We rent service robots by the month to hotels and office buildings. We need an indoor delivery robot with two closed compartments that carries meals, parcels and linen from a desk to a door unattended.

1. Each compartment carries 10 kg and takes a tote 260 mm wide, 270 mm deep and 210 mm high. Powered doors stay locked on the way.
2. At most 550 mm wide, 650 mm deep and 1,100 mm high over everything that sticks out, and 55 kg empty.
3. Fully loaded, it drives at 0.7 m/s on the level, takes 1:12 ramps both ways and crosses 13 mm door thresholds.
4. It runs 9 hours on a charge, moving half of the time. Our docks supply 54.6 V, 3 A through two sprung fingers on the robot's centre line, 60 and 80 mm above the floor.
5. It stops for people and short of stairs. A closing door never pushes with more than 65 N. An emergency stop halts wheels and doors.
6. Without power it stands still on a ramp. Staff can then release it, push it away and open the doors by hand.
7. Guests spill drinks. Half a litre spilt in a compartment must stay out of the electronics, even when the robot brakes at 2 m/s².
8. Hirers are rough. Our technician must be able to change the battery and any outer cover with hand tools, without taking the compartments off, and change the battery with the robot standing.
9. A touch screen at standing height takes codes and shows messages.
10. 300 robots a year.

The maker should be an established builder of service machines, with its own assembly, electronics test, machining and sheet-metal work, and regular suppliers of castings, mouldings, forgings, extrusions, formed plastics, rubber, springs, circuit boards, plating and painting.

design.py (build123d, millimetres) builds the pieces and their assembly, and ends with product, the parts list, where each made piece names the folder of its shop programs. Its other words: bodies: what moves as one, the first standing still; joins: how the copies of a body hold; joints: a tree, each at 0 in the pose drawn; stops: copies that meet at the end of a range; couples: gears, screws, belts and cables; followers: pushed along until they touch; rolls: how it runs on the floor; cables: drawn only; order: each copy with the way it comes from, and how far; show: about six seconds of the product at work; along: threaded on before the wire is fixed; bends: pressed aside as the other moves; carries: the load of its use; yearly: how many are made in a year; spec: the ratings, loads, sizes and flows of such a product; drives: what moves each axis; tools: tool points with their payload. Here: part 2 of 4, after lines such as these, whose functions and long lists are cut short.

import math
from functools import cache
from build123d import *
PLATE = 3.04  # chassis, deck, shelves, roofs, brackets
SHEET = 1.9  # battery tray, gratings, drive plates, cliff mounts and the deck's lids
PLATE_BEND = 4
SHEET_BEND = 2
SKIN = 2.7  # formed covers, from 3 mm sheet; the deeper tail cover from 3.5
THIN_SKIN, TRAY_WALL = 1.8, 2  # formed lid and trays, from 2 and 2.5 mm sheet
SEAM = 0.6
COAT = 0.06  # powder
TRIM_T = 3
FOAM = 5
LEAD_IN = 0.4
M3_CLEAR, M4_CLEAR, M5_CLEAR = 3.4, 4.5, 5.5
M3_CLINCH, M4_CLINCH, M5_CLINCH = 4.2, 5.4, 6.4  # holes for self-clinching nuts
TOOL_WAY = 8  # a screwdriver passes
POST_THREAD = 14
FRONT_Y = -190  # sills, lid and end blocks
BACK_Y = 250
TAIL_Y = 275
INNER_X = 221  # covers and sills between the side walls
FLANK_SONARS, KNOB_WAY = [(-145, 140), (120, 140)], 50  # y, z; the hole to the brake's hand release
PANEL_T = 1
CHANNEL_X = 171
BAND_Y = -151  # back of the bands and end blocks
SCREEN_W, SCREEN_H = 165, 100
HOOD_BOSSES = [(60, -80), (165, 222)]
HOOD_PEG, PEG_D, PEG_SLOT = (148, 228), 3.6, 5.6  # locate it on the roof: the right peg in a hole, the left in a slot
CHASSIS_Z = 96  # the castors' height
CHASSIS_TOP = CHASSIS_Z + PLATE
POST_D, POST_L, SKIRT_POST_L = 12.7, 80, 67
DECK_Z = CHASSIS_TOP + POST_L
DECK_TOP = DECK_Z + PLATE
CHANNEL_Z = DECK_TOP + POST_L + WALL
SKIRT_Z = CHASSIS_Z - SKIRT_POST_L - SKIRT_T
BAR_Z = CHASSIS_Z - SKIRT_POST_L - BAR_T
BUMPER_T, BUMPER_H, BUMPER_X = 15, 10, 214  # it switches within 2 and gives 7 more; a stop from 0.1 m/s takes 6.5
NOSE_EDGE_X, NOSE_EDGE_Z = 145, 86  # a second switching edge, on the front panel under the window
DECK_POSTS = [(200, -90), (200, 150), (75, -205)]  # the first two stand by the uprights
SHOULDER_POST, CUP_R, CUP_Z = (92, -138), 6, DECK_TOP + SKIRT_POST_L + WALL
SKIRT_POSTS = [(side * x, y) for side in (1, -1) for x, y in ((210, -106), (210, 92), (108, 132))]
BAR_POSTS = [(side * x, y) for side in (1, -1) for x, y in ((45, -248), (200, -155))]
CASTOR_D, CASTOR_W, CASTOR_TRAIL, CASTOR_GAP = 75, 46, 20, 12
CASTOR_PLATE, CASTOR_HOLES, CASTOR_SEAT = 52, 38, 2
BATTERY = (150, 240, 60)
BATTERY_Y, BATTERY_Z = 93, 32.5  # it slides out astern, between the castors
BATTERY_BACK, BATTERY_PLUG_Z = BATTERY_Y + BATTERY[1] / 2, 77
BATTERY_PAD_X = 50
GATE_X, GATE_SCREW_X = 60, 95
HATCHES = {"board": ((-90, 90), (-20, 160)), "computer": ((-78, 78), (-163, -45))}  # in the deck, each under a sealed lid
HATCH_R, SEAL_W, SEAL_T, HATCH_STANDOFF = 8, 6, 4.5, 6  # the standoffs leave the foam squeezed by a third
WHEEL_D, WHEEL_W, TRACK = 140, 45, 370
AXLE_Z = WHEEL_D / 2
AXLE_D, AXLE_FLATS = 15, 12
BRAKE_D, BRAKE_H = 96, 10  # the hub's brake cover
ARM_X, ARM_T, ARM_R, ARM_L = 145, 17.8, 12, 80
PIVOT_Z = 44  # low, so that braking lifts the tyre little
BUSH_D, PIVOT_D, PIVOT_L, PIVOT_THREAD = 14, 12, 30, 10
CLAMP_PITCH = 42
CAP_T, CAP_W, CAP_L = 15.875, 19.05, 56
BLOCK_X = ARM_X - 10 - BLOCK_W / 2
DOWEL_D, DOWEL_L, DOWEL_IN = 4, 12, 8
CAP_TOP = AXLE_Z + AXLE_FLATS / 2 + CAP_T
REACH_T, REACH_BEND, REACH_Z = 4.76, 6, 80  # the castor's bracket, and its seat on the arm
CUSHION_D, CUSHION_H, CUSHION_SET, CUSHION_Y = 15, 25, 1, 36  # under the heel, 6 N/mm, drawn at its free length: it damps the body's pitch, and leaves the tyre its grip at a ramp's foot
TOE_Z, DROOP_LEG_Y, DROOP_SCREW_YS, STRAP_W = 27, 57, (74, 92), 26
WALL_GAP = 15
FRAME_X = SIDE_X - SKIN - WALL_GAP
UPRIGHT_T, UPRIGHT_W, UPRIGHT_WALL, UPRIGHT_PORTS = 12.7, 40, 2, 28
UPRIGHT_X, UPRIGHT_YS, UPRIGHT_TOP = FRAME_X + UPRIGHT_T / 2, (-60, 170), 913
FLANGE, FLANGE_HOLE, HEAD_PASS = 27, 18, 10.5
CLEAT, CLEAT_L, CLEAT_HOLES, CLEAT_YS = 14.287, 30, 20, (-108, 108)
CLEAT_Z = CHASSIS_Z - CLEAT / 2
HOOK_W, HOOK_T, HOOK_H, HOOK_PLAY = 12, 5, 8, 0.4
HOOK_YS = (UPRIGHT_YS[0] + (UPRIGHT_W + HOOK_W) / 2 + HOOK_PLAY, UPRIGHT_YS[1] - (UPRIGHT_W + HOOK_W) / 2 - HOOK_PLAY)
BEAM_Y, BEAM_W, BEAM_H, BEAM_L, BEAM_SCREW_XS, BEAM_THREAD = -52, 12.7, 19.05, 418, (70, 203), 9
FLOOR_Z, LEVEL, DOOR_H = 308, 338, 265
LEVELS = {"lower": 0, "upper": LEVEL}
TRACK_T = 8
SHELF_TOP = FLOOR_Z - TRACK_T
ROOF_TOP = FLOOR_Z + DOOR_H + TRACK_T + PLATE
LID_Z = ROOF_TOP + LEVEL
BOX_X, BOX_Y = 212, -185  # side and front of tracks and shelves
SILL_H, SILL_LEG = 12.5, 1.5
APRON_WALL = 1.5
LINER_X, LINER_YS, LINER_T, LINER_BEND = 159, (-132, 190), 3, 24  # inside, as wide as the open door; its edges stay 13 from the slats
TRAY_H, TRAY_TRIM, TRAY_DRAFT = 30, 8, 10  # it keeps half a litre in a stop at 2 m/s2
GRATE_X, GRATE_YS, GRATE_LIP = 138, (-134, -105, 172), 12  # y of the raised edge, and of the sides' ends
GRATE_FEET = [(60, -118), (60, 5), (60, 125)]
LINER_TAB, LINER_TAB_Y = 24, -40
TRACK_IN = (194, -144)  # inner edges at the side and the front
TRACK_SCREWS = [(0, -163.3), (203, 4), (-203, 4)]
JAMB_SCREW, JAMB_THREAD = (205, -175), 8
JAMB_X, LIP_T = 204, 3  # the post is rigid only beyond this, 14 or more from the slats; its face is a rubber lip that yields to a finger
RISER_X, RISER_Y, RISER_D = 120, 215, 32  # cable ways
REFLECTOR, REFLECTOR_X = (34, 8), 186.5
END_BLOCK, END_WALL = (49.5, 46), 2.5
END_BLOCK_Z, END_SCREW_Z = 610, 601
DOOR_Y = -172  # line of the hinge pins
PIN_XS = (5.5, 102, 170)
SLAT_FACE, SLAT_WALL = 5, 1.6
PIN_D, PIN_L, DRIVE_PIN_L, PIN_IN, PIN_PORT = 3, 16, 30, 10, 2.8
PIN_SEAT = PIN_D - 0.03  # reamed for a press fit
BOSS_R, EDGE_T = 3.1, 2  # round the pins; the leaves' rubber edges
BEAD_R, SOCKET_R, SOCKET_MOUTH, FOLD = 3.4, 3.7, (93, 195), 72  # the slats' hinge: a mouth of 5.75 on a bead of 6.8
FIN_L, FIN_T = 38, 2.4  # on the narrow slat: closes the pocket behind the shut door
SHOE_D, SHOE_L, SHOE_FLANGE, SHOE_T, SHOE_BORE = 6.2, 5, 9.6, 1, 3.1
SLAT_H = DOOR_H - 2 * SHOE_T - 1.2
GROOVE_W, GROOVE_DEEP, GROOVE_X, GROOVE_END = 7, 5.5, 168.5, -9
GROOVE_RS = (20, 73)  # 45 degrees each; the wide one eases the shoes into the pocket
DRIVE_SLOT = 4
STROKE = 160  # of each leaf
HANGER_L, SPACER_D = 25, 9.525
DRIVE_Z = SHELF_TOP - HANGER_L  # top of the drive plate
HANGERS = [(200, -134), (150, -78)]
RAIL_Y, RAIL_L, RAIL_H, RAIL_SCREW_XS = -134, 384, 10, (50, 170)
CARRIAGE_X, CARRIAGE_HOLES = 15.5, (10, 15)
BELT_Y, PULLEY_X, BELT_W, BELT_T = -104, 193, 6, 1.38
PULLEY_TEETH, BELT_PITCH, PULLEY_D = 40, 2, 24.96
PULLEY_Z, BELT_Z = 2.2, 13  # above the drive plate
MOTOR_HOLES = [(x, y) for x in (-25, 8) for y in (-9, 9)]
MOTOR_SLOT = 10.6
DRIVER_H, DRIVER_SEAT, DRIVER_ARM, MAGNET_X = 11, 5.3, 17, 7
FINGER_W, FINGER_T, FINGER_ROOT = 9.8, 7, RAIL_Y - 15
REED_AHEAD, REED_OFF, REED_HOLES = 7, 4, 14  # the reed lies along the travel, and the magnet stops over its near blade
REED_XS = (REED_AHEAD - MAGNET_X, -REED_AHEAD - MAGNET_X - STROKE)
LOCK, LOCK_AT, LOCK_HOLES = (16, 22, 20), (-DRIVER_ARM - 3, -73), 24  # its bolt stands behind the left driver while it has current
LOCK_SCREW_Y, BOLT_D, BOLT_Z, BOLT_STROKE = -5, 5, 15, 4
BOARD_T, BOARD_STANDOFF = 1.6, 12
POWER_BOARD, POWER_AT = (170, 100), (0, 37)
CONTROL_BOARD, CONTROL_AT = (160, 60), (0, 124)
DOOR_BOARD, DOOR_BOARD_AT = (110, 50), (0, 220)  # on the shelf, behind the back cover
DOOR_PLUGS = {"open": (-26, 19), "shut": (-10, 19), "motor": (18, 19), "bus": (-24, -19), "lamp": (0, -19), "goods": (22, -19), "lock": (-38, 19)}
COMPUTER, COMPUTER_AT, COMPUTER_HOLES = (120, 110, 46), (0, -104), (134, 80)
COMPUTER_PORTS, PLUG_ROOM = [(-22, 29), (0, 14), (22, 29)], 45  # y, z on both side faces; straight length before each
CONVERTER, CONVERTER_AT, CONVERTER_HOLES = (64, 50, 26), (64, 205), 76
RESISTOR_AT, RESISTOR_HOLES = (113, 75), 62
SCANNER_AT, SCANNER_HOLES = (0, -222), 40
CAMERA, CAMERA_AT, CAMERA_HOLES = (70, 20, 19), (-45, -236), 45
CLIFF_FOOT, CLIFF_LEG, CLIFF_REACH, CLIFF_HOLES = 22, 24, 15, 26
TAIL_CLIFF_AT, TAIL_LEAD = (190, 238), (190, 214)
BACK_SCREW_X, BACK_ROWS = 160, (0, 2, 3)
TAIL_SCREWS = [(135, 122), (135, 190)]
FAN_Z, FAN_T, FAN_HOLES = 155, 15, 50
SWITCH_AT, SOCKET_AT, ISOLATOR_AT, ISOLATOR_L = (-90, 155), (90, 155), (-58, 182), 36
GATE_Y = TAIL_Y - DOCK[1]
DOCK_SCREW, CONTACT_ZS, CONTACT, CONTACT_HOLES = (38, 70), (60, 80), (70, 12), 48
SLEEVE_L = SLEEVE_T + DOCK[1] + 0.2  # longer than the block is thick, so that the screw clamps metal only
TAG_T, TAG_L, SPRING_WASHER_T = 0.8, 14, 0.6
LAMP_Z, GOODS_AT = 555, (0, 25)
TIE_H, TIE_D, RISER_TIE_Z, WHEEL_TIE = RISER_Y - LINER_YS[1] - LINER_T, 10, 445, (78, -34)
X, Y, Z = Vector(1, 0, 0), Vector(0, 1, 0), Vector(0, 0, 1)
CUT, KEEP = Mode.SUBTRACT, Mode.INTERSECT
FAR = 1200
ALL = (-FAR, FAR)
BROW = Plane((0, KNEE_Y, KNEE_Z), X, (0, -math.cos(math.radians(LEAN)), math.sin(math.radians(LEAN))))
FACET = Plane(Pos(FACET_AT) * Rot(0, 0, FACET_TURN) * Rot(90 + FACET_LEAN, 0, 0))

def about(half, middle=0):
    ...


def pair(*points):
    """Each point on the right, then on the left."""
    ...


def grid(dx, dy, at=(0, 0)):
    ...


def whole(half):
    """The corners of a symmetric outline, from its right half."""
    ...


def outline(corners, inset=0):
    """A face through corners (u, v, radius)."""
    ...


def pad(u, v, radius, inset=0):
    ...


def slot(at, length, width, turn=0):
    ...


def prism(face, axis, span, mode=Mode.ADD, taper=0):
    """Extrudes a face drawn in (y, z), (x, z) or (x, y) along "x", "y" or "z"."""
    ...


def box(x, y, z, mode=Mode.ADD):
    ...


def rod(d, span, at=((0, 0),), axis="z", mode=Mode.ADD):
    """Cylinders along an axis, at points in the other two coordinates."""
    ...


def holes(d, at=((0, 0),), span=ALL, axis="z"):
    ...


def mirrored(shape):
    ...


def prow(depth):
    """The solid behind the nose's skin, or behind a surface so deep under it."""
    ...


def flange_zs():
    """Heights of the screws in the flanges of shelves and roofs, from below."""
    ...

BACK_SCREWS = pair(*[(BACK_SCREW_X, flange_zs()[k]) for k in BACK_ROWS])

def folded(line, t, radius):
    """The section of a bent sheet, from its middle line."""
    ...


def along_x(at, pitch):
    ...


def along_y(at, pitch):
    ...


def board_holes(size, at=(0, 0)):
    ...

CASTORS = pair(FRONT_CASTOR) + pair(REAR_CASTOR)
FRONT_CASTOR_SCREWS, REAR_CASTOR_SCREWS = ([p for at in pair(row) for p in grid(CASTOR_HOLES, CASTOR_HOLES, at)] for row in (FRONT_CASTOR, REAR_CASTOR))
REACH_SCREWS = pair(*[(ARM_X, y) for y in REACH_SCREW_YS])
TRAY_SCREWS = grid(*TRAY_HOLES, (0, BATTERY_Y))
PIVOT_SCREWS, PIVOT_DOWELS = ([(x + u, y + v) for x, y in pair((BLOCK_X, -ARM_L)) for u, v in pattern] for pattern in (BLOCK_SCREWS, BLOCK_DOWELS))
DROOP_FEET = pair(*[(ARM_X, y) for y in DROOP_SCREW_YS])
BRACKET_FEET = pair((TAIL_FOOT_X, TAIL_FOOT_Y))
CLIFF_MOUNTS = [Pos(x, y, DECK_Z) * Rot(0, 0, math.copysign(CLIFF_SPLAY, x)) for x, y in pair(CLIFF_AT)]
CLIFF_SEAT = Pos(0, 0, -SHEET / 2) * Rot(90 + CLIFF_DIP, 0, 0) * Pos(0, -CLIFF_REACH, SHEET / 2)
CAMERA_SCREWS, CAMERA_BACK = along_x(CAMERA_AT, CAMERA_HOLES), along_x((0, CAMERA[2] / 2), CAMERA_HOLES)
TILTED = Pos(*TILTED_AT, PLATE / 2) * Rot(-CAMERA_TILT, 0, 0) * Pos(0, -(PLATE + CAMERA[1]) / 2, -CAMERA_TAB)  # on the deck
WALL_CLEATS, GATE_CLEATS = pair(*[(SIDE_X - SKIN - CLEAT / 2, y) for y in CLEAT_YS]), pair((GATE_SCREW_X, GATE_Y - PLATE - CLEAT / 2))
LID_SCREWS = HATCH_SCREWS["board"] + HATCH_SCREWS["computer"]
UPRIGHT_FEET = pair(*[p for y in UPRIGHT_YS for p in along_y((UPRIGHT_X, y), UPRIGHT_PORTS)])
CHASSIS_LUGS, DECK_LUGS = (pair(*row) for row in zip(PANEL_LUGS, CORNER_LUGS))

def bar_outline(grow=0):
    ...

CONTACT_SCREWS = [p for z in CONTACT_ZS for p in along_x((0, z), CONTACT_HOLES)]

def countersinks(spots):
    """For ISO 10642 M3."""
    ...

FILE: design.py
def make_droop_stop():
    foot, toe = CHASSIS_Z - PLATE / 2, TOE_Z - PLATE / 2
    strap = [(CUSHION_Y - CUSHION_D / 2 - 1, toe), (DROOP_LEG_Y, toe), (DROOP_LEG_Y, foot), (DROOP_SCREW_YS[1] + 9, foot)]
    with BuildPart() as stop:
        prism(folded(strap, PLATE, PLATE_BEND), "x", about(STRAP_W / 2))
        holes(M5_CLINCH, [(0, y) for y in DROOP_SCREW_YS])
        holes(4, [(0, CUSHION_Y)])
    return stop.part


def tube(outer, bore, length):
    with BuildPart() as piece:
        rod(outer, (0, length))
        holes(bore)
    return piece.part


# Frame

def upright_section():
    inner = UPRIGHT_T - 2 * UPRIGHT_WALL
    with BuildSketch() as section:
        RectangleRounded(UPRIGHT_T, UPRIGHT_W, 1)
        RectangleRounded(inner, UPRIGHT_PORTS - 9, 2, mode=CUT)
        with Locations(*along_y((0, 0), UPRIGHT_PORTS)):
            Circle(2.1, mode=CUT)  # screw ports
    return section.face()


def make_upright():
    crossings = [(0, z) for z in flange_zs()]
    with BuildPart() as bar:
        prism(upright_section(), "z", (DECK_TOP, UPRIGHT_TOP))
        holes(5, along_y((0, 0), UPRIGHT_PORTS), (DECK_TOP, DECK_TOP + POST_THREAD))
        holes(M5_CLEAR, crossings, axis="x")
        holes(HEAD_PASS, crossings, (0, FAR), "x")  # the screws' heads pass the outer wall
    return bar.part


def make_wall_cleat():
    with BuildPart() as cleat:
        box(about(CLEAT / 2), about(CLEAT_L / 2), about(CLEAT / 2))
        holes(M3_CLEAR, along_y((0, 0), CLEAT_HOLES))
        holes(4, axis="x")
    return cleat.part


def hook_section():
    """Rises behind a flange as the side wall is pushed up; drawn from the flange's outer lower edge."""
    outer, inner, floor = HOOK_PLAY, -PLATE - HOOK_PLAY, -1
    return outline([(WALL_GAP, -12, 0.5), (WALL_GAP, 20, 0.5), (WALL_GAP - 4, 20, 1), (outer, HOOK_H - 2, 2), (outer, floor, 1), (inner, floor, 1), (inner, HOOK_H - 3, 2),
                    (inner - 2, HOOK_H, 1), (inner - HOOK_T, HOOK_H, 1), (inner - HOOK_T, -7, 3)])


def make_wall_hook():
    with BuildPart() as hook:
        prism(hook_section(), "z", about(HOOK_W / 2))
    return hook.part


BEAM_SCREWS = pair(*[(x, BEAM_Y) for x in BEAM_SCREW_XS])


def make_shelf_beam():
    with BuildPart() as beam:
        box(about(BEAM_L / 2), about(BEAM_W / 2, BEAM_Y), (-BEAM_H, 0))
        holes(3, BEAM_SCREWS, (-BEAM_THREAD, 0))
    return beam.part


# Compartment

LINER_TABS = [*[(about(LINER_T / 2, x), about(LINER_TAB / 2, LINER_TAB_Y)) for x, in pair((LINER_X + LINER_T / 2,))],
              (about(LINER_TAB / 2), (LINER_YS[1], LINER_YS[1] + LINER_T))]


def flanged_plate():
    """Shelf and roof: the top at z = 0, flanges down to the uprights and the back cover."""
    mid, side, back = -PLATE / 2, FRAME_X - PLATE / 2, BACK_Y - SKIN - PLATE / 2
    bend = PLATE_BEND + PLATE / 2
    with BuildPart() as plate:
        prism(pad(about(side - bend), (BOX_Y, back - bend), 3), "z", (-PLATE, 0))
        prism(folded([(-side, -FLANGE), (-side, mid), (side, mid), (side, -FLANGE)], PLATE, PLATE_BEND), "y", (-69, 230))
        prism(folded([(0, mid), (back, mid), (back, -FLANGE)], PLATE, PLATE_BEND), "x", about(190))
        holes(M5_CLINCH, [(y, -FLANGE_HOLE) for y in UPRIGHT_YS], axis="x")
        holes(M4_CLINCH, pair((BACK_SCREW_X, -FLANGE_HOLE)), axis="y")
        holes(RISER_D, pair((RISER_X, RISER_Y)))
        for x, y in LINER_TABS:
            prism(pad(x, y, 0, -0.3), "z", ALL, CUT)
    return plate.part


def make_shelf():
    with BuildPart() as shelf:
        add(flanged_plate())
        countersinks(down(TRACK_HOLES, -PLATE) + up(BEAM_SCREWS, 0))
        for at in pair((PIN_XS[0] + STROKE / 2, DOOR_Y)):
            prism(slot(at, STROKE + 6, DRIVE_SLOT + 1), "z", ALL, CUT)
        holes(7.1, pair(*HANGERS))
        holes(M3_CLINCH, board_holes(DOOR_BOARD, DOOR_BOARD_AT))
        holes(TOOL_WAY, MOTOR_SCREWS)  # reached in the door's pocket, behind the side wall
    return shelf.part


def make_roof():
    with BuildPart() as roof:
        add(flanged_plate())
        countersinks(up(TRACK_HOLES, 0))
        holes(M4_CLEAR, pair(*HOOD_BOSSES))
        holes(PEG_D, [HOOD_PEG])
        prism(slot(pair(HOOD_PEG)[1], PEG_SLOT, PEG_D), "z", ALL, CUT)
    return roof.part


def make_liner():
    side, back, height = LINER_X + LINER_T / 2, LINER_YS[1] + LINER_T / 2, DOOR_H + 2 * TRACK_T
    with BuildPart() as liner:
        prism(folded([(-side, LINER_YS[0]), (-side, back), (side, back), (side, LINER_YS[0])], LINER_T, LINER_BEND), "z", (0, height))
        for x, y in LINER_TABS:
            box(x, y, (-2.8, height + 2.8))
        vents = [Plane.XZ * slot((x, 190), 36, 4, 90) for x, in pair(*[(75 + 9 * k,) for k in range(4)])]
        extrude(vents, FAR, dir=Y, mode=CUT)
        holes(10, [(DOOR_PLUGS["lamp"][0], LAMP_Z - SHELF_TOP)], axis="y")  # the lamp's plug passes
        prism(slot((DOOR_PLUGS["goods"][0], height), 12, 5, 90), "y", ALL, CUT)  # the goods sensor's lead is laid in
    return liner.part


TRAY_RIM = [(LINER_X - 1.5, TRACK_IN[1] + 1, 30), (LINER_X - 1.5, LINER_YS[1] - 1.5, LINER_BEND)]


@cache
def tray_body(depth):
    """The spill tray, upside down as it is formed."""
    lean = math.radians(TRAY_DRAFT)
    with BuildPart() as body:
        prism(outline(whole(TRAY_RIM), depth / math.cos(lean) - TRAY_TRIM * math.tan(lean)), "z", (-TRAY_H - TRAY_TRIM, -depth), taper=TRAY_DRAFT)
        fillet(body.edges().group_by(Axis.Z)[-1], 8 - depth)
    return body.part


def make_tray():
    with BuildPart() as tray:
        add(tray_body(0))
        box(ALL, ALL, (-TRAY_H, FAR), KEEP)
        add(tray_body(TRAY_WALL), mode=CUT)
    return tray.part


def make_grating():
    """Carries the tote level with the tray's rim; drawn from the tray's floor."""
    top, (front, side, back) = TRAY_H - TRAY_WALL - SHEET / 2, GRATE_YS
    with BuildPart() as grating:
        prism(folded([(-GRATE_X, 0), (-GRATE_X, top), (GRATE_X, top), (GRATE_X, 0)], SHEET, SHEET_BEND), "y", (side, back))
        prism(pad((side + 30, back - 30), (-5, 15), 3), "x", ALL, CUT)  # a spill runs through under the sides
        prism(folded([(front, TRAY_H - TRAY_WALL + GRATE_LIP), (front, top), (0, top)], SHEET, SHEET_BEND), "x", about(120))
        for x, y in pair(*GRATE_FEET):  # feet bent down out of the plate
            prism(pad(about(12, x), (y - 5, y + 28), 1.5), "z", ALL, CUT)
            prism(folded([(y - 10, top), (y, top), (y, 0)], SHEET, SHEET_BEND), "x", about(10, x))
        for at in pair(*[(x, y) for x in (14, 94, 116) for y in (-45, 65)]):
            prism(slot(at, 90, 10, 90), "z", ALL, CUT)
    return grating.part


def track_outline():
    end, step = TRACK_SCREWS[1][1] + 8, LINER_YS[0] - 1
    return outline(whole([(BOX_X, BOX_Y, 3), (BOX_X, end, 3), (TRACK_IN[0], end, 3), (TRACK_IN[0], step, 12), (LINER_X, step, 0.5), (LINER_X, TRACK_IN[1], 10)]))


def track_groove(width=GROOVE_W):
    with BuildSketch() as groove:
        with BuildLine() as middle:
            Line((-GROOVE_X, DOOR_Y), (GROOVE_X, DOOR_Y))
            for side in (1, -1):
                tight = JernArc((side * GROOVE_X, DOOR_Y), (side, 0), GROOVE_RS[0], side * 45)
                wide = JernArc(tight @ 1, tight % 1, GROOVE_RS[1], side * 45)
                Line(wide @ 1, ((wide @ 1).X, GROOVE_END))
        SlotArc(middle.wire(), width)
    return groove.face()


def drive_slots():
    """The drive pins pass through these, and stop at their ends."""
    return [slot(at, STROKE + PIN_D + 0.1, DRIVE_SLOT) for at in pair((PIN_XS[0] + STROKE / 2, DOOR_Y))]


def make_door_track():
    with BuildPart() as track:
        prism(track_outline(), "z", (-TRACK_T, 0))
        prism(track_groove(), "z", (-GROOVE_DEEP, 0), CUT)
        for face in drive_slots():
            prism(face, "z", ALL, CUT)
        holes(3, TRACK_SCREWS)
        holes(M3_CLEAR, pair(JAMB_SCREW))
    return track.part


WIDE, NARROW = PIN_XS[1] - PIN_XS[0], PIN_XS[2] - PIN_XS[1]
KNUCKLE_GAP = 5.7  # from the hinge pin to the wide slat's web
KNUCKLE_LIP = [(9, 0), (3.2, 0), (3.2, 0.6), (6, 2.7), (9, 0.6)]  # covers the gap


def wide_section():
    edge, face = WIDE - KNUCKLE_GAP - SLAT_WALL / 2, SLAT_WALL / 2 - SLAT_FACE
    with BuildSketch() as section:
        add(folded([(0, face), (edge, face), (edge, 0), (WIDE, 0)], SLAT_WALL, 0.4))
        add(outline([(WIDE - u, v - SLAT_FACE, 0) for u, v in KNUCKLE_LIP]))
        add(outline([(-BOSS_R, -SLAT_FACE, 0.4), (BOSS_R, -SLAT_FACE, 0), (BOSS_R, BOSS_R, 3), (-BOSS_R, BOSS_R, 0.4)]))
        with Locations((WIDE, 0)):
            Circle(BEAD_R)
        with Locations((0, 0), (WIDE, 0)):
            Circle(PIN_PORT / 2, mode=CUT)
    return section.face()


def narrow_section():
    back = SLAT_WALL - SLAT_FACE
    mouth = [(0, 0, 0), *[(9 * math.cos(math.radians(a)), 9 * math.sin(math.radians(a)), 0) for a in (SOCKET_MOUTH[0], 140, SOCKET_MOUTH[1])]]
    with BuildSketch() as section:
        Circle(SLAT_FACE)
        add(outline([(0, 0, 0), (0, -SLAT_FACE, 0), (NARROW, -SLAT_FACE, 0), (NARROW, back, 0), (SLAT_FACE, back, 1), (SLAT_FACE, 0, 0)]))
        Circle(SOCKET_R, mode=CUT)
        add(outline(mouth), mode=CUT)  # the wide slat's neck swings here
        inner, outer = about(BOSS_R, NARROW)
        add(outline([(inner, -SLAT_FACE, 0), (outer, -SLAT_FACE, 3), (outer, BOSS_R, 2.5), (inner + FIN_T, BOSS_R, 1), (inner + FIN_T, FIN_L, 1), (inner, FIN_L, 1)]))
        with Locations((NARROW, 0)):
            Circle(PIN_PORT / 2, mode=CUT)
    return section.face()


def slat(section, pins):
    with BuildPart() as piece:
        prism(section(), "z", about(SLAT_H / 2))
        for end in (1, -1):
            holes(PIN_SEAT, [(x, 0) for x in pins], (end * (SLAT_H / 2 - PIN_IN - 1), end * FAR))
    return piece.part


def make_wide_slat():
    return slat(wide_section, (0, WIDE))


def make_narrow_slat():
    return slat(narrow_section, (NARROW,))


def make_door_edge():
    with BuildPart() as strip:
        prism(pad(about(SLAT_H / 2), (-SLAT_FACE, BOSS_R), 0.5), "z", (0, EDGE_T))
    return strip.part


def make_door_shoe():
    with BuildPart() as shoe:
        rod(SHOE_FLANGE, (0, SHOE_T))
        rod(SHOE_D, (0, SHOE_T + SHOE_L))
        chamfer(shoe.edges().sort_by(Axis.Z)[-1], LEAD_IN)
        holes(SHOE_BORE)
    return shoe.part


JAMB_Y = DOOR_Y - SLAT_FACE - 1.2 - LIP_T  # the lip's face


def jamb_section():
    side, back = BOX_X - SLAT_WALL, JAMB_Y + LIP_T
    with BuildSketch() as section:
        add(outline([(JAMB_X, JAMB_Y - SLAT_WALL, 1), (BOX_X, JAMB_Y - SLAT_WALL, 2), (BOX_X, -150, 0.5), (side, -150, 0.5), (side, back + SLAT_WALL, 0.5),
                     (JAMB_X, back + SLAT_WALL, 0), (JAMB_X, back, 0), (side, back, 0), (side, JAMB_Y, 0), (JAMB_X, JAMB_Y, 0.4)]))
        with Locations(JAMB_SCREW):
            Circle(3)
            Circle(1.25, mode=CUT)  # screw port
    return section.face()


def make_door_jamb():
    with BuildPart() as jamb:
        prism(jamb_section(), "z", about(DOOR_H / 2))
        for end in (1, -1):
            holes(3, [JAMB_SCREW], (end * (DOOR_H / 2 - JAMB_THREAD), end * FAR))
    return jamb.part


def make_jamb_lip():
    with BuildPart() as lip:
        prism(pad((PIN_XS[2], BOX_X - SLAT_WALL), about(DOOR_H / 2 - 0.5), 0.5), "z", (0, LIP_T))
    return lip.part


def make_reflector():
    with BuildPart() as piece:
        prism(pad(about(REFLECTOR[0] / 2), about(REFLECTOR[1] / 2), 2.5), "z", (0, TRIM_T))
    return piece.part


def sill_section():
    """Drawn from the shelf's front lower edge."""
    nose = FRONT_Y - BOX_Y
    return outline([(nose, -SILL_LEG, 2), (7.5, -SILL_LEG, 0.4), (7.5, 0, 0.4), (0, 0, 0), (0, 3, 0.4), (-2.6, 3, 1), (-2.6, 8.4, 1), (0, 8.4, 0.4),
                    (0, SILL_H - SILL_LEG, 0.4), (nose, SILL_H - SILL_LEG, 3)])


@cache
def make_sill():
    with BuildPart() as sill:
        prism(sill_section(), "x", about(INNER_X))
    return sill.part


def band(height, radius):
    with BuildPart() as strip:
        prism(pad(about(CHANNEL_X - 1.5), (-height, 0), radius), "z", (0, TRIM_T))
    return strip.part


BAND_TOP = DRIVE_Z + RAIL_H + DRIVER_H - FINGER_T - 0.8  # under the door drivers' fingers


def apron_section():
    """Hangs under the sill, and shuts the door drivers' fingers in."""
    top, web, floor = SHELF_TOP - PLATE - SILL_LEG - APRON_WALL / 2, DOOR_Y - 6 - APRON_WALL / 2, BAND_TOP - APRON_WALL / 2
    return folded([(FRONT_Y + 2, top), (web, top), (web, floor), (BAND_Y - TRIM_T - 0.3, floor)], APRON_WALL, 0.5)


def make_apron():
    with BuildPart() as apron:
        prism(apron_section(), "x", about(CHANNEL_X - SEAM))
    return apron.part


def make_middle_band():
    return band(BAND_TOP + LEVEL - ROOF_TOP - SEAM, 1)


def make_lower_band():
    return band(BAND_TOP - CHANNEL_Z - 0.3, 5)


@cache
def end_block_body(depth):
    with BuildPart() as body:
        prism(pad(about(END_BLOCK[0] / 2), about(END_BLOCK[1] / 2), 5, depth), "z", (-depth, BAND_Y - FRONT_Y - depth), taper=1)
        fillet(body.edges().group_by(Axis.Z)[-1], 3.5 - depth)
    return body.part


def make_end_block():
    boss, deep = (0, END_SCREW_Z - END_BLOCK_Z), BAND_Y - FRONT_Y - END_WALL
    with BuildPart() as block:
        add(end_block_body(0))
        add(end_block_body(END_WALL), mode=CUT)
        with Locations(boss):  # screw boss
            Cone(4.2, 4.6, deep + 1, align=(Align.CENTER, Align.CENTER, Align.MIN))
            Cone(1.75, 1.4, deep, align=(Align.CENTER, Align.CENTER, Align.MIN), mode=CUT)
    return block.part


# Door drive

END_BLOCK_X = INNER_X - END_BLOCK[0] / 2
# The belt draws the motor's boss into the end of its slot and its outer end against the plate; the two inner screws take the pull
MOTOR_SCREWS = [(PULLEY_X + x, BELT_Y + y) for x, y in MOTOR_HOLES[:2]]
RAIL_SCREWS = pair(*[(x, RAIL_Y) for x in RAIL_SCREW_XS])
REED_SCREWS = [p for x in REED_XS for p in along_x((x, BELT_Y + 2 * REED_OFF), REED_HOLES)]
DRIVER_SCREWS = grid(*CARRIAGE_HOLES, (CARRIAGE_X, RAIL_Y))[::3]
LOCK_SCREWS = along_x((LOCK_AT[0], LOCK_AT[1] + LOCK_SCREW_Y), LOCK_HOLES)


def make_drive_plate():
    front, tab = BAND_Y + SHEET / 2, END_SCREW_Z - LEVEL - DRIVE_Z
    with BuildPart() as plate:
        prism(folded([(-70, -SHEET / 2), (front, -SHEET / 2), (front, tab - 7)], SHEET, SHEET_BEND), "x", about(BOX_X))
        prism(pad(about(180), (-60, -9.4), 2), "y", ALL, CUT)
        prism(slot((-PULLEY_X, BELT_Y), 10.5, M4_CLEAR), "z", ALL, CUT)  # the idler slides to tension the belt
        prism(slot((BOX_X, BELT_Y), 2 * (BOX_X - PULLEY_X) + MOTOR_SLOT, MOTOR_SLOT), "z", ALL, CUT)  # the motor comes out sideways with its pulley
        holes(M3_CLEAR, MOTOR_SCREWS)
        holes(M4_CLEAR, pair(*HANGERS))
        holes(M3_CLINCH, RAIL_SCREWS + REED_SCREWS + LOCK_SCREWS)
        holes(M4_CLEAR, pair((END_BLOCK_X, tab)), axis="y")
    return plate.part


def door_driver(run):
    """Sits on a carriage, grips the front (-1) or rear (1) run of the belt, and leads the leaf by its drive pin."""
    middle = PULLEY_D / 2 + BELT_T / 2
    end = BELT_Y + run * middle + 5
    left, right = about(FINGER_W / 2, PIN_XS[0])
    corners = [(left, DOOR_Y - 5, 4), (right, DOOR_Y - 5, 4), (right, FINGER_ROOT, 3), (30, FINGER_ROOT, 2), (30, RAIL_Y + 12, 2),
               (DRIVER_ARM, RAIL_Y + 12, 1), (DRIVER_ARM, end, 1), (left, end, 1)]
    with BuildPart() as driver:
        prism(outline(corners), "z", (0, DRIVER_H))
        box(ALL, (-FAR, FINGER_ROOT), (0, DRIVER_H - FINGER_T), CUT)
        box(ALL, about(0.6, BELT_Y + run * middle), (0, BELT_W + 0.2), CUT)
        ribs = [(x, BELT_Y + run * (middle - 0.6)) for x in range(3, DRIVER_ARM - 1, BELT_PITCH)]
        rod(1.1, (0, BELT_W + 0.2), ribs)  # they stand between the belt's teeth
        holes(PIN_D + 0.2, [(PIN_XS[0], DOOR_Y)])
        holes(M3_CLEAR, DRIVER_SCREWS)
        holes(6.2, DRIVER_SCREWS, (DRIVER_SEAT, FAR))
        if run > 0:
            box(ALL, about(2, BELT_Y - middle), (0, BELT_W + 0.6), CUT)
            holes(6.2, [(MAGNET_X, BELT_Y)], (0, 3))
    return driver.part


def make_right_door_driver():
    return door_driver(-1)


def make_left_door_driver():
    return mirrored(door_driver(1))


IDLER_Z = BELT_Z - 4.5


def make_idler_spacer():
    return tube(SPACER_D, M4_CLEAR, IDLER_Z)


# Boards

def board(size):
    with BuildPart() as laminate:
        prism(pad(about(size[0] / 2), about(size[1] / 2), 0), "z", (0, BOARD_T))
        holes(3.2, board_holes(size))
    return laminate.part


def make_power_board():
    return board(POWER_BOARD)


def make_control_board():
    return board(CONTROL_BOARD)


def make_door_board():
    return board(DOOR_BOARD)


# Bought units

def hexagon(flats, span, mode=Mode.ADD):
    r = flats / math.sqrt(3)
    prism(outline([(r * math.cos(k * math.pi / 3), r * math.sin(k * math.pi / 3), 0) for k in range(6)]), "z", span, mode)


AXLE_END = ARM_X - TRACK / 2 - 11
KNOB_SEAT = WHEEL_W / 2 + BRAKE_H


def make_hub_stator():
    """Along z, from the wheel's middle; the axle points to -z."""
    shoulder = ARM_X + CAP_W / 2 - TRACK / 2
    with BuildPart() as stator:
        rod(AXLE_D, (AXLE_END, shoulder))
        box(about(AXLE_FLATS / 2), ALL, ALL, KEEP)
        rod(20, (shoulder, KNOB_SEAT))
        rod(98, about(14))
        rod(BRAKE_D - 10, (0, 16 + BRAKE_H))
    return stator.part


def make_hub_rotor():
    with BuildPart() as rotor:
        rod(116, about(WHEEL_W / 2 - 1))
        rod(BRAKE_D, (0, WHEEL_W / 2 - 1 + BRAKE_H))
        fillet(rotor.edges().filter_by(GeomType.CIRCLE), 1.5)
        holes(99, span=about(14.1))
        holes(BRAKE_D - 9, span=(0, 16.1 + BRAKE_H))
        holes(20.1)
        with PolarLocations(53, 6):  # cover screws' recesses
            with Locations((0, 0, 1 - WHEEL_W / 2)):
                Cylinder(2.5, 3, mode=CUT)
    return rotor.part


def make_brake_knob():
    """A quarter turn holds the brake off without current."""
    with BuildPart() as knob:
        rod(26, (KNOB_SEAT, KNOB_SEAT + 8))
        prism(slot((0, 0), 24, 6), "z", (KNOB_SEAT, KNOB_SEAT + 22))
    return knob.part


def make_hub_tyre():
    with BuildPart() as tyre:
        rod(WHEEL_D, about(WHEEL_W / 2))
        fillet(tyre.edges().filter_by(GeomType.CIRCLE), 7)
        holes(116)
    return tyre.part


CASTOR_AXLE = (CASTOR_TRAIL, CASTOR_D / 2 - CHASSIS_Z)


def make_castor_plate():
    with BuildPart() as mount:
        prism(pad(about(CASTOR_PLATE / 2), about(CASTOR_PLATE / 2), 4), "z", (-CASTOR_SEAT, 0))
        holes(6, grid(CASTOR_HOLES, CASTOR_HOLES))
        rod(40, (-9, 0))  # ball race
        rod(10, (-42.75, 0))
    return mount.part


def make_castor_fork():
    with BuildPart() as fork:
        rod(40, (-16, -9.2))
        rod(22, (-46.7, -9.2))
        rod(45, about(CASTOR_GAP / 2), [CASTOR_AXLE], "y")
        for side in (1, -1):
            holes(CASTOR_D + 2, [CASTOR_AXLE], (side * CASTOR_GAP / 2, side * FAR), "y")
        rod(6, about(CASTOR_W / 2 - 4), [CASTOR_AXLE], "y")
        holes(10.2, span=(-43, 0))
    return fork.part


def make_castor_wheel():
    face = CASTOR_W / 2
    with BuildPart() as wheel:
        rod(CASTOR_D, (CASTOR_GAP / 2 + 0.15, face), [CASTOR_AXLE], "y")
        fillet(wheel.edges().filter_by(GeomType.CIRCLE), 4)
        holes(54, [CASTOR_AXLE], (face - 1.5, FAR), "y")
        rod(18, (face - 3, face), [CASTOR_AXLE], "y")
        holes(6.2, [CASTOR_AXLE], (0, face - 3.9), "y")
    return wheel.part


def make_pivot_bush():
    with BuildPart() as bush:
        rod(BUSH_D, (-8, 0))
        rod(20, (0, 1))
        holes(PIVOT_D + 0.06)
    return bush.part


def make_pivot_pin():
    with BuildPart() as pin:  # ISO 7379
        rod(PIVOT_THREAD, (-16, -3))
        rod(7.9, (-3, 0))
        rod(PIVOT_D, (0, PIVOT_L))
        rod(18, (PIVOT_L, PIVOT_L + 8))
        hexagon(6, (PIVOT_L + 3.2, PIVOT_L + 8), CUT)
    return pin.part


@cache
def plug(d, length):
    with BuildPart() as piece:
        rod(d, (0, length))
    return piece.part


def case(size, radius):
    with BuildPart() as unit:
        prism(pad(about(size[0] / 2), about(size[1] / 2), radius), "z", (0, size[2]))
    return unit.part


def make_battery():
    back = BATTERY[1] / 2
    with BuildPart() as pack:
        prism(pad(about(45), about(16, back), 6), "z", (26, 32))  # handle
        prism(pad(about(41), about(12, back), 3), "z", ALL, CUT)
        add(case(BATTERY, 6))
        box(about(14), about(6, back), about(4.5, BATTERY_PLUG_Z - BATTERY_Z), CUT)  # sockets: XT60 and CAN
    return pack.part


def make_isolator():
    with BuildPart() as unit:
        prism(pad(about(10), about(12), 2), "z", (-ISOLATOR_L, 0))
        rod(12, (0, 7))
        rod(7, (7, 10))
        rod(11, (10, 13))
    return unit.part


def make_cushion():
    with BuildPart() as cushion:
        rod(CUSHION_D, (0, CUSHION_H))
        fillet(cushion.edges().sort_by(Axis.Z)[-1], 3)
        rod(4, (-4, 0))
    return cushion.part


def hatch_seal(hatch):
    with BuildPart() as tape:
        prism(pad(*HATCHES[hatch], HATCH_R, -SEAL_W), "z", (0, SEAL_T))
        prism(pad(*HATCHES[hatch], HATCH_R), "z", ALL, CUT)
    return tape.part


def make_ring_terminal():
    with BuildPart() as tag:
        rod(7, (0, TAG_T))
        box((0, TAG_L), about(1.5), (0, TAG_T))
        rod(3.6, (TAG_L - 6, TAG_L), [(0, 2)], "x")
        holes(3.2)
    return tag.part


def make_door_lock():
    with BuildPart() as unit:
        add(case(LOCK, 1))
        prism(slot((0, LOCK_SCREW_Y), LOCK_HOLES + 8, 8), "z", (0, 3))
        holes(M3_CLEAR, along_x((0, LOCK_SCREW_Y), LOCK_HOLES))
        holes(BOLT_D + 0.06, [(0, BOLT_Z)], (-FAR, 6), "y")
    return unit.part

def make_lock_bolt():
    with BuildPart() as bolt:
        rod(BOLT_D, (-LOCK[1] / 2 - 1, 6), [(0, BOLT_Z)], "y")
    return bolt.part


def finned_case(size, screws):
    with BuildPart() as unit:
        add(case(size, 3))
        prism(pad(about(screws[-1][0] + 6), about(size[1] / 2 - 5), 3), "z", (0, 3))
        with Locations((0, 0, size[2])):
            with GridLocations(7, 1, int(size[0] / 7) - 1, 1):
                Box(4, size[1], 12, mode=CUT)
        holes(M3_CLEAR, screws)
    return unit.part


def make_computer():
    with BuildPart() as unit:
        add(finned_case(COMPUTER, grid(*COMPUTER_HOLES)))
        with Locations(*pair(*[(COMPUTER[0] / 2, y, z) for y, z in COMPUTER_PORTS])):
            Box(12, 15, 7, mode=CUT)  # sockets
    return unit.part


@cache
def make_converter():
    return finned_case(CONVERTER, along_x((0, 0), CONVERTER_HOLES))


def make_braking_resistor():
    with BuildPart() as unit:
        add([case((16, 50, 16), 1), case((16, RESISTOR_HOLES + 10, 3), 2)])
        holes(M3_CLEAR, along_y((0, 0), RESISTOR_HOLES))
    return unit.part


def make_laser_scanner():
    with BuildPart() as unit:
        add(case((60, 60, 26), 6))
        with Locations((0, 0, 40)):
            Cone(27, 24, 28)
        fillet(unit.edges().sort_by(Axis.Z)[-1], 3)
        holes(4, along_x((0, 0), SCANNER_HOLES), (0, 8))
    return unit.part


def make_depth_camera():
    width, depth, height = CAMERA
    with BuildPart() as unit:
        prism(pad(about(width / 2), (0, height), 6), "y", about(depth / 2))
        holes(8, [(x, height / 2) for x in (-24, 0, 24)], (-FAR, 1 - depth / 2), "y")
        holes(3, along_x((0, 0), CAMERA_HOLES), (0, 7))
        holes(3, CAMERA_BACK, (depth / 2 - 7, FAR), "y")
    return unit.part


def make_cliff_sensor():
    with BuildPart() as unit:
        add([case((17, 16, 12), 2), case((CLIFF_HOLES + 8, 10, 3), 3)])
        holes(5, along_x((0, 0), 8), (11, FAR))
        holes(M3_CLEAR, along_x((0, 0), CLIFF_HOLES))
    return unit.part


def make_bumper():
    with BuildPart() as strip:
        prism(bar_outline(BUMPER_T), "z", (-BUMPER_H, 0))
        fillet(strip.faces().filter_by(Plane.XY).edges(), 4)
        prism(bar_outline(), "z", ALL, CUT)
        box(about(BUMPER_X), (-FAR, FRONT_Y), ALL, KEEP)
    return strip.part


def make_nose_bumper():
    with BuildPart() as strip:
        add(Pos(0, -BUMPER_T, 0) * prow(0))
        box(about(NOSE_EDGE_X), (-FAR, FRONT_Y), (NOSE_EDGE_Z, NOSE_EDGE_Z + BUMPER_H), KEEP)
        add(prow(0), mode=CUT)
    return strip.part


def make_fan():
    with BuildPart() as fan:
        add(case((60, 60, FAN_T), 4))
        holes(57)
        holes(M3_CLEAR, grid(FAN_HOLES, FAN_HOLES))
        rod(26, (0, 14))
        box(about(29), about(1.5), (0, 2))
        with PolarLocations(19.5, 7):
            with Locations((0, 0, 8.5)):
                Box(15, 12, 1, rotation=(40, 0, 0))
    return fan.part


def panel_part(d, deep):
    """A collar on z = 0 and a threaded body behind the panel."""
    with BuildPart() as unit:
        rod(d + 4, (0, 3))
        chamfer(unit.edges().sort_by(Axis.Z)[-1], 0.8)
        rod(d, (-14, 0))
        rod(d - 2, (-deep, 0))
    return unit.part


def make_power_switch():
    with BuildPart() as unit:
        add(panel_part(19, 34))
        rod(14, (0, 4.5))
    return unit.part


def make_release_button():
    with BuildPart() as unit:
        add(panel_part(16, 22))
        rod(12, (0, 4.5))
    return unit.part


def panel_sensor(d, deep):
    with BuildPart() as unit:
        add(panel_part(d, deep))
        holes(d - 3, span=(2, FAR))
    return unit.part


def make_charging_socket():
    with BuildPart() as unit:  # GX16
        add(panel_part(16, 18))
        holes(12.4, span=(-7, FAR))
        rod(2, (-7, 0), along_x((0, 0), 6))
    return unit.part


def make_stop_body():
    with BuildPart() as unit:
        add(panel_part(22, 42))
        box(about(1.5), (-11.9, -10), (0.5 - SKIN, 0))  # key
    return unit.part


def make_stop_head():
    with BuildPart() as head:
        rod(40, (12, 24))
        fillet(head.edges().sort_by(Axis.Z)[-1], 7)
        rod(18, (3, 12))
    return head.part


@cache
def nut(d, flats, height):
    with BuildPart() as piece:
        hexagon(flats, (0, height))
        holes(d)
    return piece.part


@cache
def lock_nut(d, flats, height, top):
    with BuildPart() as piece:  # ISO 10511
        hexagon(flats, (0, height))
        rod(0.9 * flats, (height, top))
        holes(d)
    return piece.part


@cache
def clinch_nut(d):
    shank, body, height = {3: (M3_CLINCH, 6.3, 1.5), 4: (M4_CLINCH, 7.9, 2), 5: (M5_CLINCH, 8.7, 2)}[d]
    with BuildPart() as piece:
        rod(shank, (-0.9, 0))
        rod(body, (0, height))
        holes(d)
    return piece.part


def make_cable_tie():
    with BuildPart() as tie:
        add([case((19, 19, 3), 2), case((6.4, 6.2, TIE_H - TIE_D / 2 - 0.2), 1)])
        rod(TIE_D + 2.4, about(1.8), [(0, TIE_H)], "y")
        holes(TIE_D, [(0, TIE_H)], axis="y")
    return tie.part


def make_screen():
    with BuildPart() as unit:
        add(case((SCREEN_W + 24, SCREEN_H + 24, 1.8), 9))  # cover glass
        box(about(SCREEN_W / 2), about(SCREEN_H / 2), (-10, 0))
    return unit.part


def make_speaker():
    with BuildPart() as unit:
        add(case((42, 38, 10), 4))
        holes(28, span=(0, 1.5))
    return unit.part


def grommet(hole):
    with BuildPart() as ring:
        rod(hole, (-PLATE, 0))
        for span in ((0, 2), (-PLATE - 2, -PLATE)):
            rod(hole + 4, span)
        holes(hole - 6)
    return ring.part


def make_wall_plug():
    with BuildPart() as blank:
        rod(KNOB_WAY, (-SKIN, 0))
        for span in ((0, 1), (-SKIN - 1.5, -SKIN)):
            rod(KNOB_WAY + 4, span)
        holes(KNOB_WAY - 6, span=(-FAR, -0.5))
    return blank.part


def make_door_motor():
    with BuildPart() as unit:
        prism(pad((-31.5, 14.5), about(16), 3), "z", (-25, 0))
        rod(24.4, (-62.5, -31.5), [(0, -12.5)], "x")
        rod(22, (-72.5, -62.5), [(0, -12.5)], "x")  # Hall encoder
        rod(10, (0, 0.8))
        holes(6.1, span=(-20, FAR))
        holes(3, MOTOR_HOLES, (-5, 0))
    return unit.part


def make_door_motor_shaft():
    with BuildPart() as shaft:
        rod(6, (-20, 14))
        chamfer(shaft.edges().filter_by(GeomType.CIRCLE), 0.4)
        box((2.5, FAR), ALL, (3, FAR), CUT)
    return shaft.part


def toothed_wheel(low, high):
    """GT2 teeth between two flanges, about z = 0."""
    with BuildPart() as wheel:
        with BuildSketch():
            Circle(PULLEY_D / 2)
            with PolarLocations(PULLEY_D / 2 - 0.15, PULLEY_TEETH):
                Circle(0.6, mode=CUT)
        extrude(amount=3.5, both=True)
        for span in ((low, -3.5), (3.5, high)):
            rod(28, span)
    return wheel.part


def make_pulley():
    with BuildPart() as pulley:
        add(toothed_wheel(-4.5, 4.5))
        holes(12)
    return pulley.part


def make_slip_hub():
    """Grips the pulley between friction faces; it slips at 55 N on a leaf, above the motor's 44."""
    with BuildPart() as hub:
        rod(18, (PULLEY_Z - BELT_Z, -4.5))
        rod(12, (-4.5, 4.5))
        rod(22, (4.5, 5.5))  # disc spring
        hexagon(14, (5.5, 8))
        holes(6)
        holes(4, [(0, -8)], (0, FAR), "x")
    return hub.part


def make_idler():
    with BuildPart() as idler:
        add(toothed_wheel(-4.3, 4.3))
        holes(7.06)
    return idler.part


def make_belt():
    with BuildPart() as belt:  # teeth
        for grow, mode in ((2 * BELT_T, Mode.ADD), (0, CUT)):
            prism(slot((0, 0), 2 * PULLEY_X + PULLEY_D + grow, PULLEY_D + grow), "z", about(BELT_W / 2), mode)
    return belt.part


RAIL_SECTION = whole([(4.5, 0, 0), (4.5, 2.9, 0), (3.7, 3.8, 0), (3.7, 4.4, 0), (4.5, 5.2, 0), (4.5, 6.5, 0)])  # miniature 9


def make_rail():
    with BuildPart() as rail:
        prism(outline(RAIL_SECTION), "x", about(RAIL_L / 2))
        with Locations((0, 0, 6.5)):
            with GridLocations(20, 1, 18, 1):
                CounterBoreHole(1.75, 3, 3.5)
    return rail.part


def make_carriage():
    with BuildPart() as carriage:
        box(about(14.45), about(10), (2, RAIL_H))
        prism(outline(RAIL_SECTION, -0.05), "x", ALL, CUT)
        holes(3, grid(*CARRIAGE_HOLES), (RAIL_H - 3.2, FAR))
    return carriage.part


def make_door_switch():
    with BuildPart() as unit:
        add(case((23, 14, 6), 1))
        holes(M3_CLEAR, along_x((0, REED_OFF), REED_HOLES))
    return unit.part


def hex_bolt(d, length, flats, height):
    with BuildPart() as piece:  # ISO 4017
        hexagon(flats, (0, height))
        rod(d, (-length, 0))
        chamfer(piece.edges().sort_by(Axis.Z)[0], LEAD_IN)
    return piece.part


@cache
def screw(name):
    """A standard screw by its name: the face that bears on z = 0, the shank toward -z."""
    kind, size = name.split()
    d, length = map(float, size.lstrip("M").split("x"))
    head = {"ISO4762": [(0.75 * d + 0.5, 0), (0.75 * d + 0.5, d), (0, d)],
            "ISO7380": [(0.95 * d, 0), (0.95 * d, 0.1 * d), (0.75 * d, 0.36 * d), (0.4 * d, 0.55 * d), (0, 0.55 * d)],
            "TAPPING": [(0.95 * d, 0), (0.95 * d, 0.48 * d), (0.62 * d, 0.82 * d), (0, 0.82 * d)],
            "ISO10642": [(1.12 * d, 0), (0, 0)],
            "ISO4026": [(0, 0)]}[kind]
    neck, top = -0.62 * d if kind == "ISO10642" else 0, head[-1][1]
    tip, point = (0.1 * d, 0.8 * d) if kind == "TAPPING" else (0.38 * d, 0.12 * d)
    with BuildPart() as piece:
        with BuildSketch(Plane.XZ):
            Polygon((0, -length), (tip, -length), (d / 2, point - length), (d / 2, neck), *head, align=None)
        revolve(axis=Axis.Z)
        hexagon(0.55 * d, (top - 0.35 * d, top), CUT)
    return piece.part


# Where the copies stand

def aim(at, way):
    return Location(Plane(at, z_dir=way))


def up(points, z):
    return [Pos(x, y, z) for x, y in points]


def down(points, z):
    return [Pos(x, y, z) * Rot(180, 0, 0) for x, y in points]


def rearward(points, y):
    return [Pos(x, y, z) * Rot(-90, 0, 0) for x, z in points]


def forward(points, y):
    return [Pos(x, y, z) * Rot(90, 0, 0) for x, z in points]


def outward(*points, way=1):
    return [Pos(p) * Rot(0, math.copysign(90, way * p[0]), 0) for p in pair(*points)]


def turned(points, z):
    """The left copies are turned half round."""
    return [Pos(x, y, z) * Rot(0, 0, 180 * (x < 0)) for x, y in pair(*points)]


def flipped(x, y, z):
    """The left copy stands on its head."""
    return [Pos(x, y, z), Pos(-x, y, z) * Rot(0, 180, 0)]


def levels(spots):
    return [Pos(0, 0, lift) * spot for lift in LEVELS.values() for spot in spots]


HERE = [Location()]
HUBS = outward((TRACK / 2, 0, AXLE_Z))
ARMS = pair((ARM_X, 0))
FORKS = [spot * Rot(0, 0, 90) for spot in up(CASTORS, CHASSIS_Z)]
BRACKET_Y = TAIL_Y - SKIN
BOARD_Z = CHASSIS_Z + BOARD_STANDOFF
HATCH_Z = DECK_Z + HATCH_STANDOFF
UP_CAMERA = Pos(0, 0, DECK_Z) * TILTED
TAG_Y, TAGGED = TAIL_Y - SLEEVE_L, CONTACT_SCREWS[1:3]
CONTACT_STACKS = [spot for at in CONTACT_SCREWS for spot in forward([at], TAG_Y - TAG_T * (at in TAGGED))]
DOOR_BOARD_Z = SHELF_TOP - PLATE + BOARD_STANDOFF
CLIFFS = [mount * CLIFF_SEAT for mount in CLIFF_MOUNTS] + down(pair(TAIL_CLIFF_AT), CHASSIS_Z)
SLAT_FOOT, SLAT_TOP = FLOOR_Z + SHOE_T, FLOOR_Z + SHOE_T + SLAT_H
PINS = [(x, DOOR_Y) for x in PIN_XS]
TRACK_HOLES = TRACK_SCREWS + pair(JAMB_SCREW)
MOTOR_AT, IDLER_AT = [(PULLEY_X, BELT_Y)], [(-PULLEY_X, BELT_Y)]
CORNER = FACET.offset(-PANEL_T / 2)
LEFT_CORNER = Plane(*[(-v.X, v.Y, v.Z) for v in (CORNER.origin, CORNER.x_dir, -CORNER.z_dir)])
HOOKS = [Pos(x, y, z) * Rot(0, 0, 180 * (x < 0)) * Rot(90, 0, 0) for x, y, z in pair(*[(FRAME_X, y, top - FLANGE) for top in (SHELF_TOP + LEVEL, LID_Z) for y in HOOK_YS])]

SILVER, GREY, DARK, BLACK = "#aeb3b9 paint", "#8d9198 paint", "#2f2f31 plastic", "black plastic"
DOOR, STEEL = "#303034 anodised aluminium", "#1c1c1e paint"
ALU_SHEET, ALU_BAR, ALU_PROFILE, S235, POM = "aluminium 5052-H32", "aluminium 6061-T6", "aluminium 6063-T6", "mild steel S235", "acetal (POM)"
S355 = "structural steel S355"  # 80 HRB at most, for the clinch nuts

# name: material, finish, places
MADE = {
    "Chassis": (S355, STEEL, [Pos(0, 0, CHASSIS_Z)]),
    "Deck": (ALU_SHEET, "aluminium", [Pos(0, 0, DECK_Z)]),
    "Deck post": (ALU_BAR, "aluminium", up(pair(*DECK_POSTS), CHASSIS_TOP)),
    "Skirt post": (ALU_BAR, "aluminium", up(SKIRT_POSTS + BAR_POSTS, CHASSIS_Z - SKIRT_POST_L)),
    "Under skirt": ("ABS", BLACK, [Pos(0, 0, SKIRT_Z)]),
    "Battery tray": (ALU_SHEET, "aluminium", HERE),
    "Battery pad": ("foam", "black rubber", up(pair((BATTERY_PAD_X, BATTERY_Y)), (BATTERY_Z + BATTERY[2] + CHASSIS_Z - FOAM) / 2)),
    "Tail bracket": (ALU_SHEET, "aluminium", HERE),
    "Contact block": ("phenolic laminate", BLACK, HERE),
    "Charging contact": ("copper", "nickel", rearward([(0, z) for z in CONTACT_ZS], TAIL_Y)),
    "Swing arm": (ALU_BAR, "aluminium", [Pos(x, -ARM_L, PIVOT_Z) * Plane.YZ.location for x, _ in ARMS]),
    "Axle cap": (ALU_BAR, "aluminium", up(ARMS, CAP_TOP)),
    "Pivot block": ("steel C45", "blackened steel", turned([(BLOCK_X, -ARM_L)], CHASSIS_Z)),
    "Right castor bracket": (S235, STEEL, HERE),
    "Left castor bracket": (S235, STEEL, HERE),
    "Bumper bar": (ALU_SHEET, STEEL, [Pos(0, 0, BAR_Z)]),
    "Upright": (ALU_PROFILE, STEEL, turned([(UPRIGHT_X, y) for y in UPRIGHT_YS], 0)),
    "Shelf": (ALU_SHEET, STEEL, levels([Pos(0, 0, SHELF_TOP)])),
    "Shelf beam": (ALU_BAR, "aluminium", levels([Pos(0, 0, SHELF_TOP - PLATE)])),
    "Roof": (ALU_SHEET, STEEL, levels([Pos(0, 0, ROOF_TOP)])),
    "Liner": ("ABS", "#d9dadc plastic", levels([Pos(0, 0, SHELF_TOP)])),
    "Tray": ("ABS", "#d9dadc plastic", levels([Pos(0, 0, SHELF_TOP + COAT) * Rot(0, 180, 0)])),
    "Grating": (ALU_SHEET, "aluminium", levels([Pos(0, 0, SHELF_TOP + COAT + TRAY_WALL)])),
    "Door track": (POM, BLACK, levels([Pos(0, 0, FLOOR_Z), Pos(0, 0, FLOOR_Z + DOOR_H) * Rot(0, 180, 0)])),
    "Wide slat": (ALU_PROFILE, DOOR, levels(flipped(*PINS[0], SLAT_FOOT + SLAT_H / 2))),
    "Narrow slat": (ALU_PROFILE, DOOR, levels(flipped(*PINS[1], SLAT_FOOT + SLAT_H / 2))),
    "Door shoe": (POM, BLACK, levels([spot for at in pair(*PINS) for spot in down([at], SLAT_FOOT) + up([at], SLAT_TOP)])),
    "Door jamb": (ALU_PROFILE, DOOR, levels(flipped(0, 0, FLOOR_Z + DOOR_H / 2))),
    "Reflector": ("acrylic", "#e4e7ea plastic", levels(forward(pair((REFLECTOR_X, FLOOR_Z + 6.5)), JAMB_Y))),
    "Sill": ("PC-ABS", DARK, levels([Pos(0, BOX_Y, SHELF_TOP - PLATE)])),
    "Header": ("PC-ABS", "#6c7076 plastic", [Pos(0, BOX_Y, ROOF_TOP) * Rot(0, 180, 0)]),
    "Middle band": ("acrylic", "#08080a plastic", forward([(0, BAND_TOP + LEVEL)], BAND_Y)),
    "Lower band": ("acrylic", "#08080a plastic", forward([(0, BAND_TOP)], BAND_Y)),
    "End block": ("PC-ABS", "#39393d plastic", forward(pair((END_BLOCK_X, END_BLOCK_Z)), BAND_Y)),
    "Drive plate": (S235, STEEL, levels([Pos(0, 0, DRIVE_Z)])),
    "Right door driver": ("PETG", BLACK, levels([Pos(0, 0, DRIVE_Z + RAIL_H)])),
    "Left door driver": ("PETG", BLACK, levels([Pos(0, 0, DRIVE_Z + RAIL_H)])),
    "Idler spacer": (ALU_BAR, "aluminium", levels(up(IDLER_AT, DRIVE_Z))),
    "Front panel": ("ABS", DARK, HERE),
    "Sensor window": ("PC", "#141416 plastic", HERE),
    "Brow window": ("PC", "#45474b plastic", HERE),
    "Right corner cover": ("ABS", SILVER, HERE),
    "Left corner cover": ("ABS", SILVER, HERE),
    "Corner panel": ("acrylic", "#69737d plastic", [CORNER.location, LEFT_CORNER.location]),
    "Shoulder": ("ABS", GREY, HERE),
    "Right side wall": ("ABS", SILVER, HERE),
    "Left side wall": ("ABS", SILVER, HERE),
    "Wall cleat": (ALU_BAR, "aluminium", up(WALL_CLEATS, CLEAT_Z)),
    "Wall hook": ("ABS", BLACK, HOOKS),
    "Back cover": ("ABS", GREY, HERE),
    "Tail cover": ("ABS", DARK, HERE),
    "Lid": ("ABS", GREY, HERE),
    "Hood": ("PC-ABS", SILVER, HERE),
    "Console face": ("acrylic", "#bcc1c7 plastic", [BROW.location]),
    "Right console insert": ("PC-ABS", DARK, HERE),
    "Left console insert": ("PC-ABS", DARK, HERE),
    "Power board": ("FR4", "green", up([POWER_AT], BOARD_Z)),
    "Control board": ("FR4", "green", up([CONTROL_AT], BOARD_Z)),
    "Door board": ("FR4", "green", levels(up([DOOR_BOARD_AT], DOOR_BOARD_Z))),
    "Droop stop": (S235, STEEL, up(ARMS, 0)),
    "Cliff mount": (S235, STEEL, CLIFF_MOUNTS),
    "Shoulder post": (ALU_BAR, "aluminium", up(pair(SHOULDER_POST), DECK_TOP)),
    "Jamb lip": ("rubber EPDM", "#2b2b2e rubber", levels([jamb * Rot(90, 0, 0) for jamb in flipped(0, JAMB_Y + LIP_T, FLOOR_Z + DOOR_H / 2)])),
    "Door edge": ("rubber EPDM", "black rubber", levels(outward((PIN_XS[0] - BOSS_R, DOOR_Y, SLAT_FOOT + SLAT_H / 2), way=-1))),
    "Apron": ("PC-ABS", DARK, levels(HERE)),
    "Battery gate": (ALU_SHEET, "aluminium", HERE),
    "Gate cleat": (ALU_BAR, "aluminium", [spot * Rot(0, 0, 90) for spot in up(GATE_CLEATS, CLEAT_Z)]),
    "Contact sleeve": ("brass C360", "nickel", rearward(CONTACT_SCREWS, TAG_Y)),
    "Board lid": (ALU_SHEET, "aluminium", [Pos(0, 0, HATCH_Z)]),
    "Computer lid": (ALU_SHEET, "aluminium", [Pos(0, 0, HATCH_Z)]),
}

# name: standard, places. Machine screws without a nylon-insert nut have a locking patch on the thread.
STANDARD = {
    "Chassis nut": ("CLINCH M5", up(REAR_CASTOR_SCREWS + TRAY_SCREWS, CHASSIS_TOP)),
    "Castor nut": ("CLINCH M5", up(FRONT_CASTOR_SCREWS, CHASSIS_Z + REACH_T)),
    "Foot nut": ("CLINCH M5", down(BRACKET_FEET, CHASSIS_Z)),
    "Droop nut": ("CLINCH M5", down(DROOP_FEET, CHASSIS_Z - PLATE)),
    "Lug nut": ("CLINCH M4", up(CHASSIS_LUGS, CHASSIS_TOP) + up(DECK_LUGS, DECK_TOP)),
    "Frame nut": ("CLINCH M5", [spot for z in flange_zs() for spot in outward(*[(FRAME_X - PLATE, y, z) for y in UPRIGHT_YS], way=-1)]),
    "Back nut": ("CLINCH M4", forward(sorted(BACK_SCREWS, key=lambda p: p[1]), BACK_Y - SKIN - PLATE)),
    "Tail nut": ("CLINCH M4", forward(pair(*TAIL_SCREWS), BRACKET_Y - PLATE)),
    "Drive nut": ("CLINCH M3", levels(down(RAIL_SCREWS + REED_SCREWS + LOCK_SCREWS, DRIVE_Z - SHEET))),
    "Castor screw": ("ISO7380 M5x10", down(FRONT_CASTOR_SCREWS + REAR_CASTOR_SCREWS, CHASSIS_Z - CASTOR_SEAT)),
    "Cap screw": ("ISO4762 M5x25", up(pair(*along_y(ARMS[0], CLAMP_PITCH)), CAP_TOP)),
    "Rocker screw": ("ISO4762 M5x16", up(REACH_SCREWS, REACH_Z + REACH_T)),
    "Pivot screw": ("ISO4762 M5x14", up(PIVOT_SCREWS, CHASSIS_TOP)),
    "Pivot dowel": ("ISO2338 4x12", up(PIVOT_DOWELS, CHASSIS_Z - DOWEL_IN)),
    "Droop screw": ("ISO7380 M5x10", up(DROOP_FEET, CHASSIS_TOP)),
    "Battery screw": ("ISO7380 M5x8", down(TRAY_SCREWS, CHASSIS_Z - SHEET)),
    "Gate screw": ("ISO7380 M4x12", rearward(pair((GATE_SCREW_X, CLEAT_Z)), GATE_Y)),
    "Post screw": ("ISO7380 M5x12", down(pair(*DECK_POSTS), CHASSIS_Z) + up(SKIRT_POSTS + BAR_POSTS, CHASSIS_TOP)),
    "Deck screw": ("ISO7380 M5x12", up(pair(*DECK_POSTS), DECK_TOP)),
    "Upright screw": ("ISO4762 M5x14", down(UPRIGHT_FEET + pair(SHOULDER_POST), DECK_Z)),
    "Skirt screw": ("ISO7380 M5x16", down(SKIRT_POSTS, SKIRT_Z) + down(BAR_POSTS, BAR_Z)),
    "Hatch standoff": ("STANDOFF M3x6", up(LID_SCREWS, DECK_Z)),
    "Hatch screw": ("ISO7380 M3x6", up(LID_SCREWS, HATCH_Z + SHEET)),
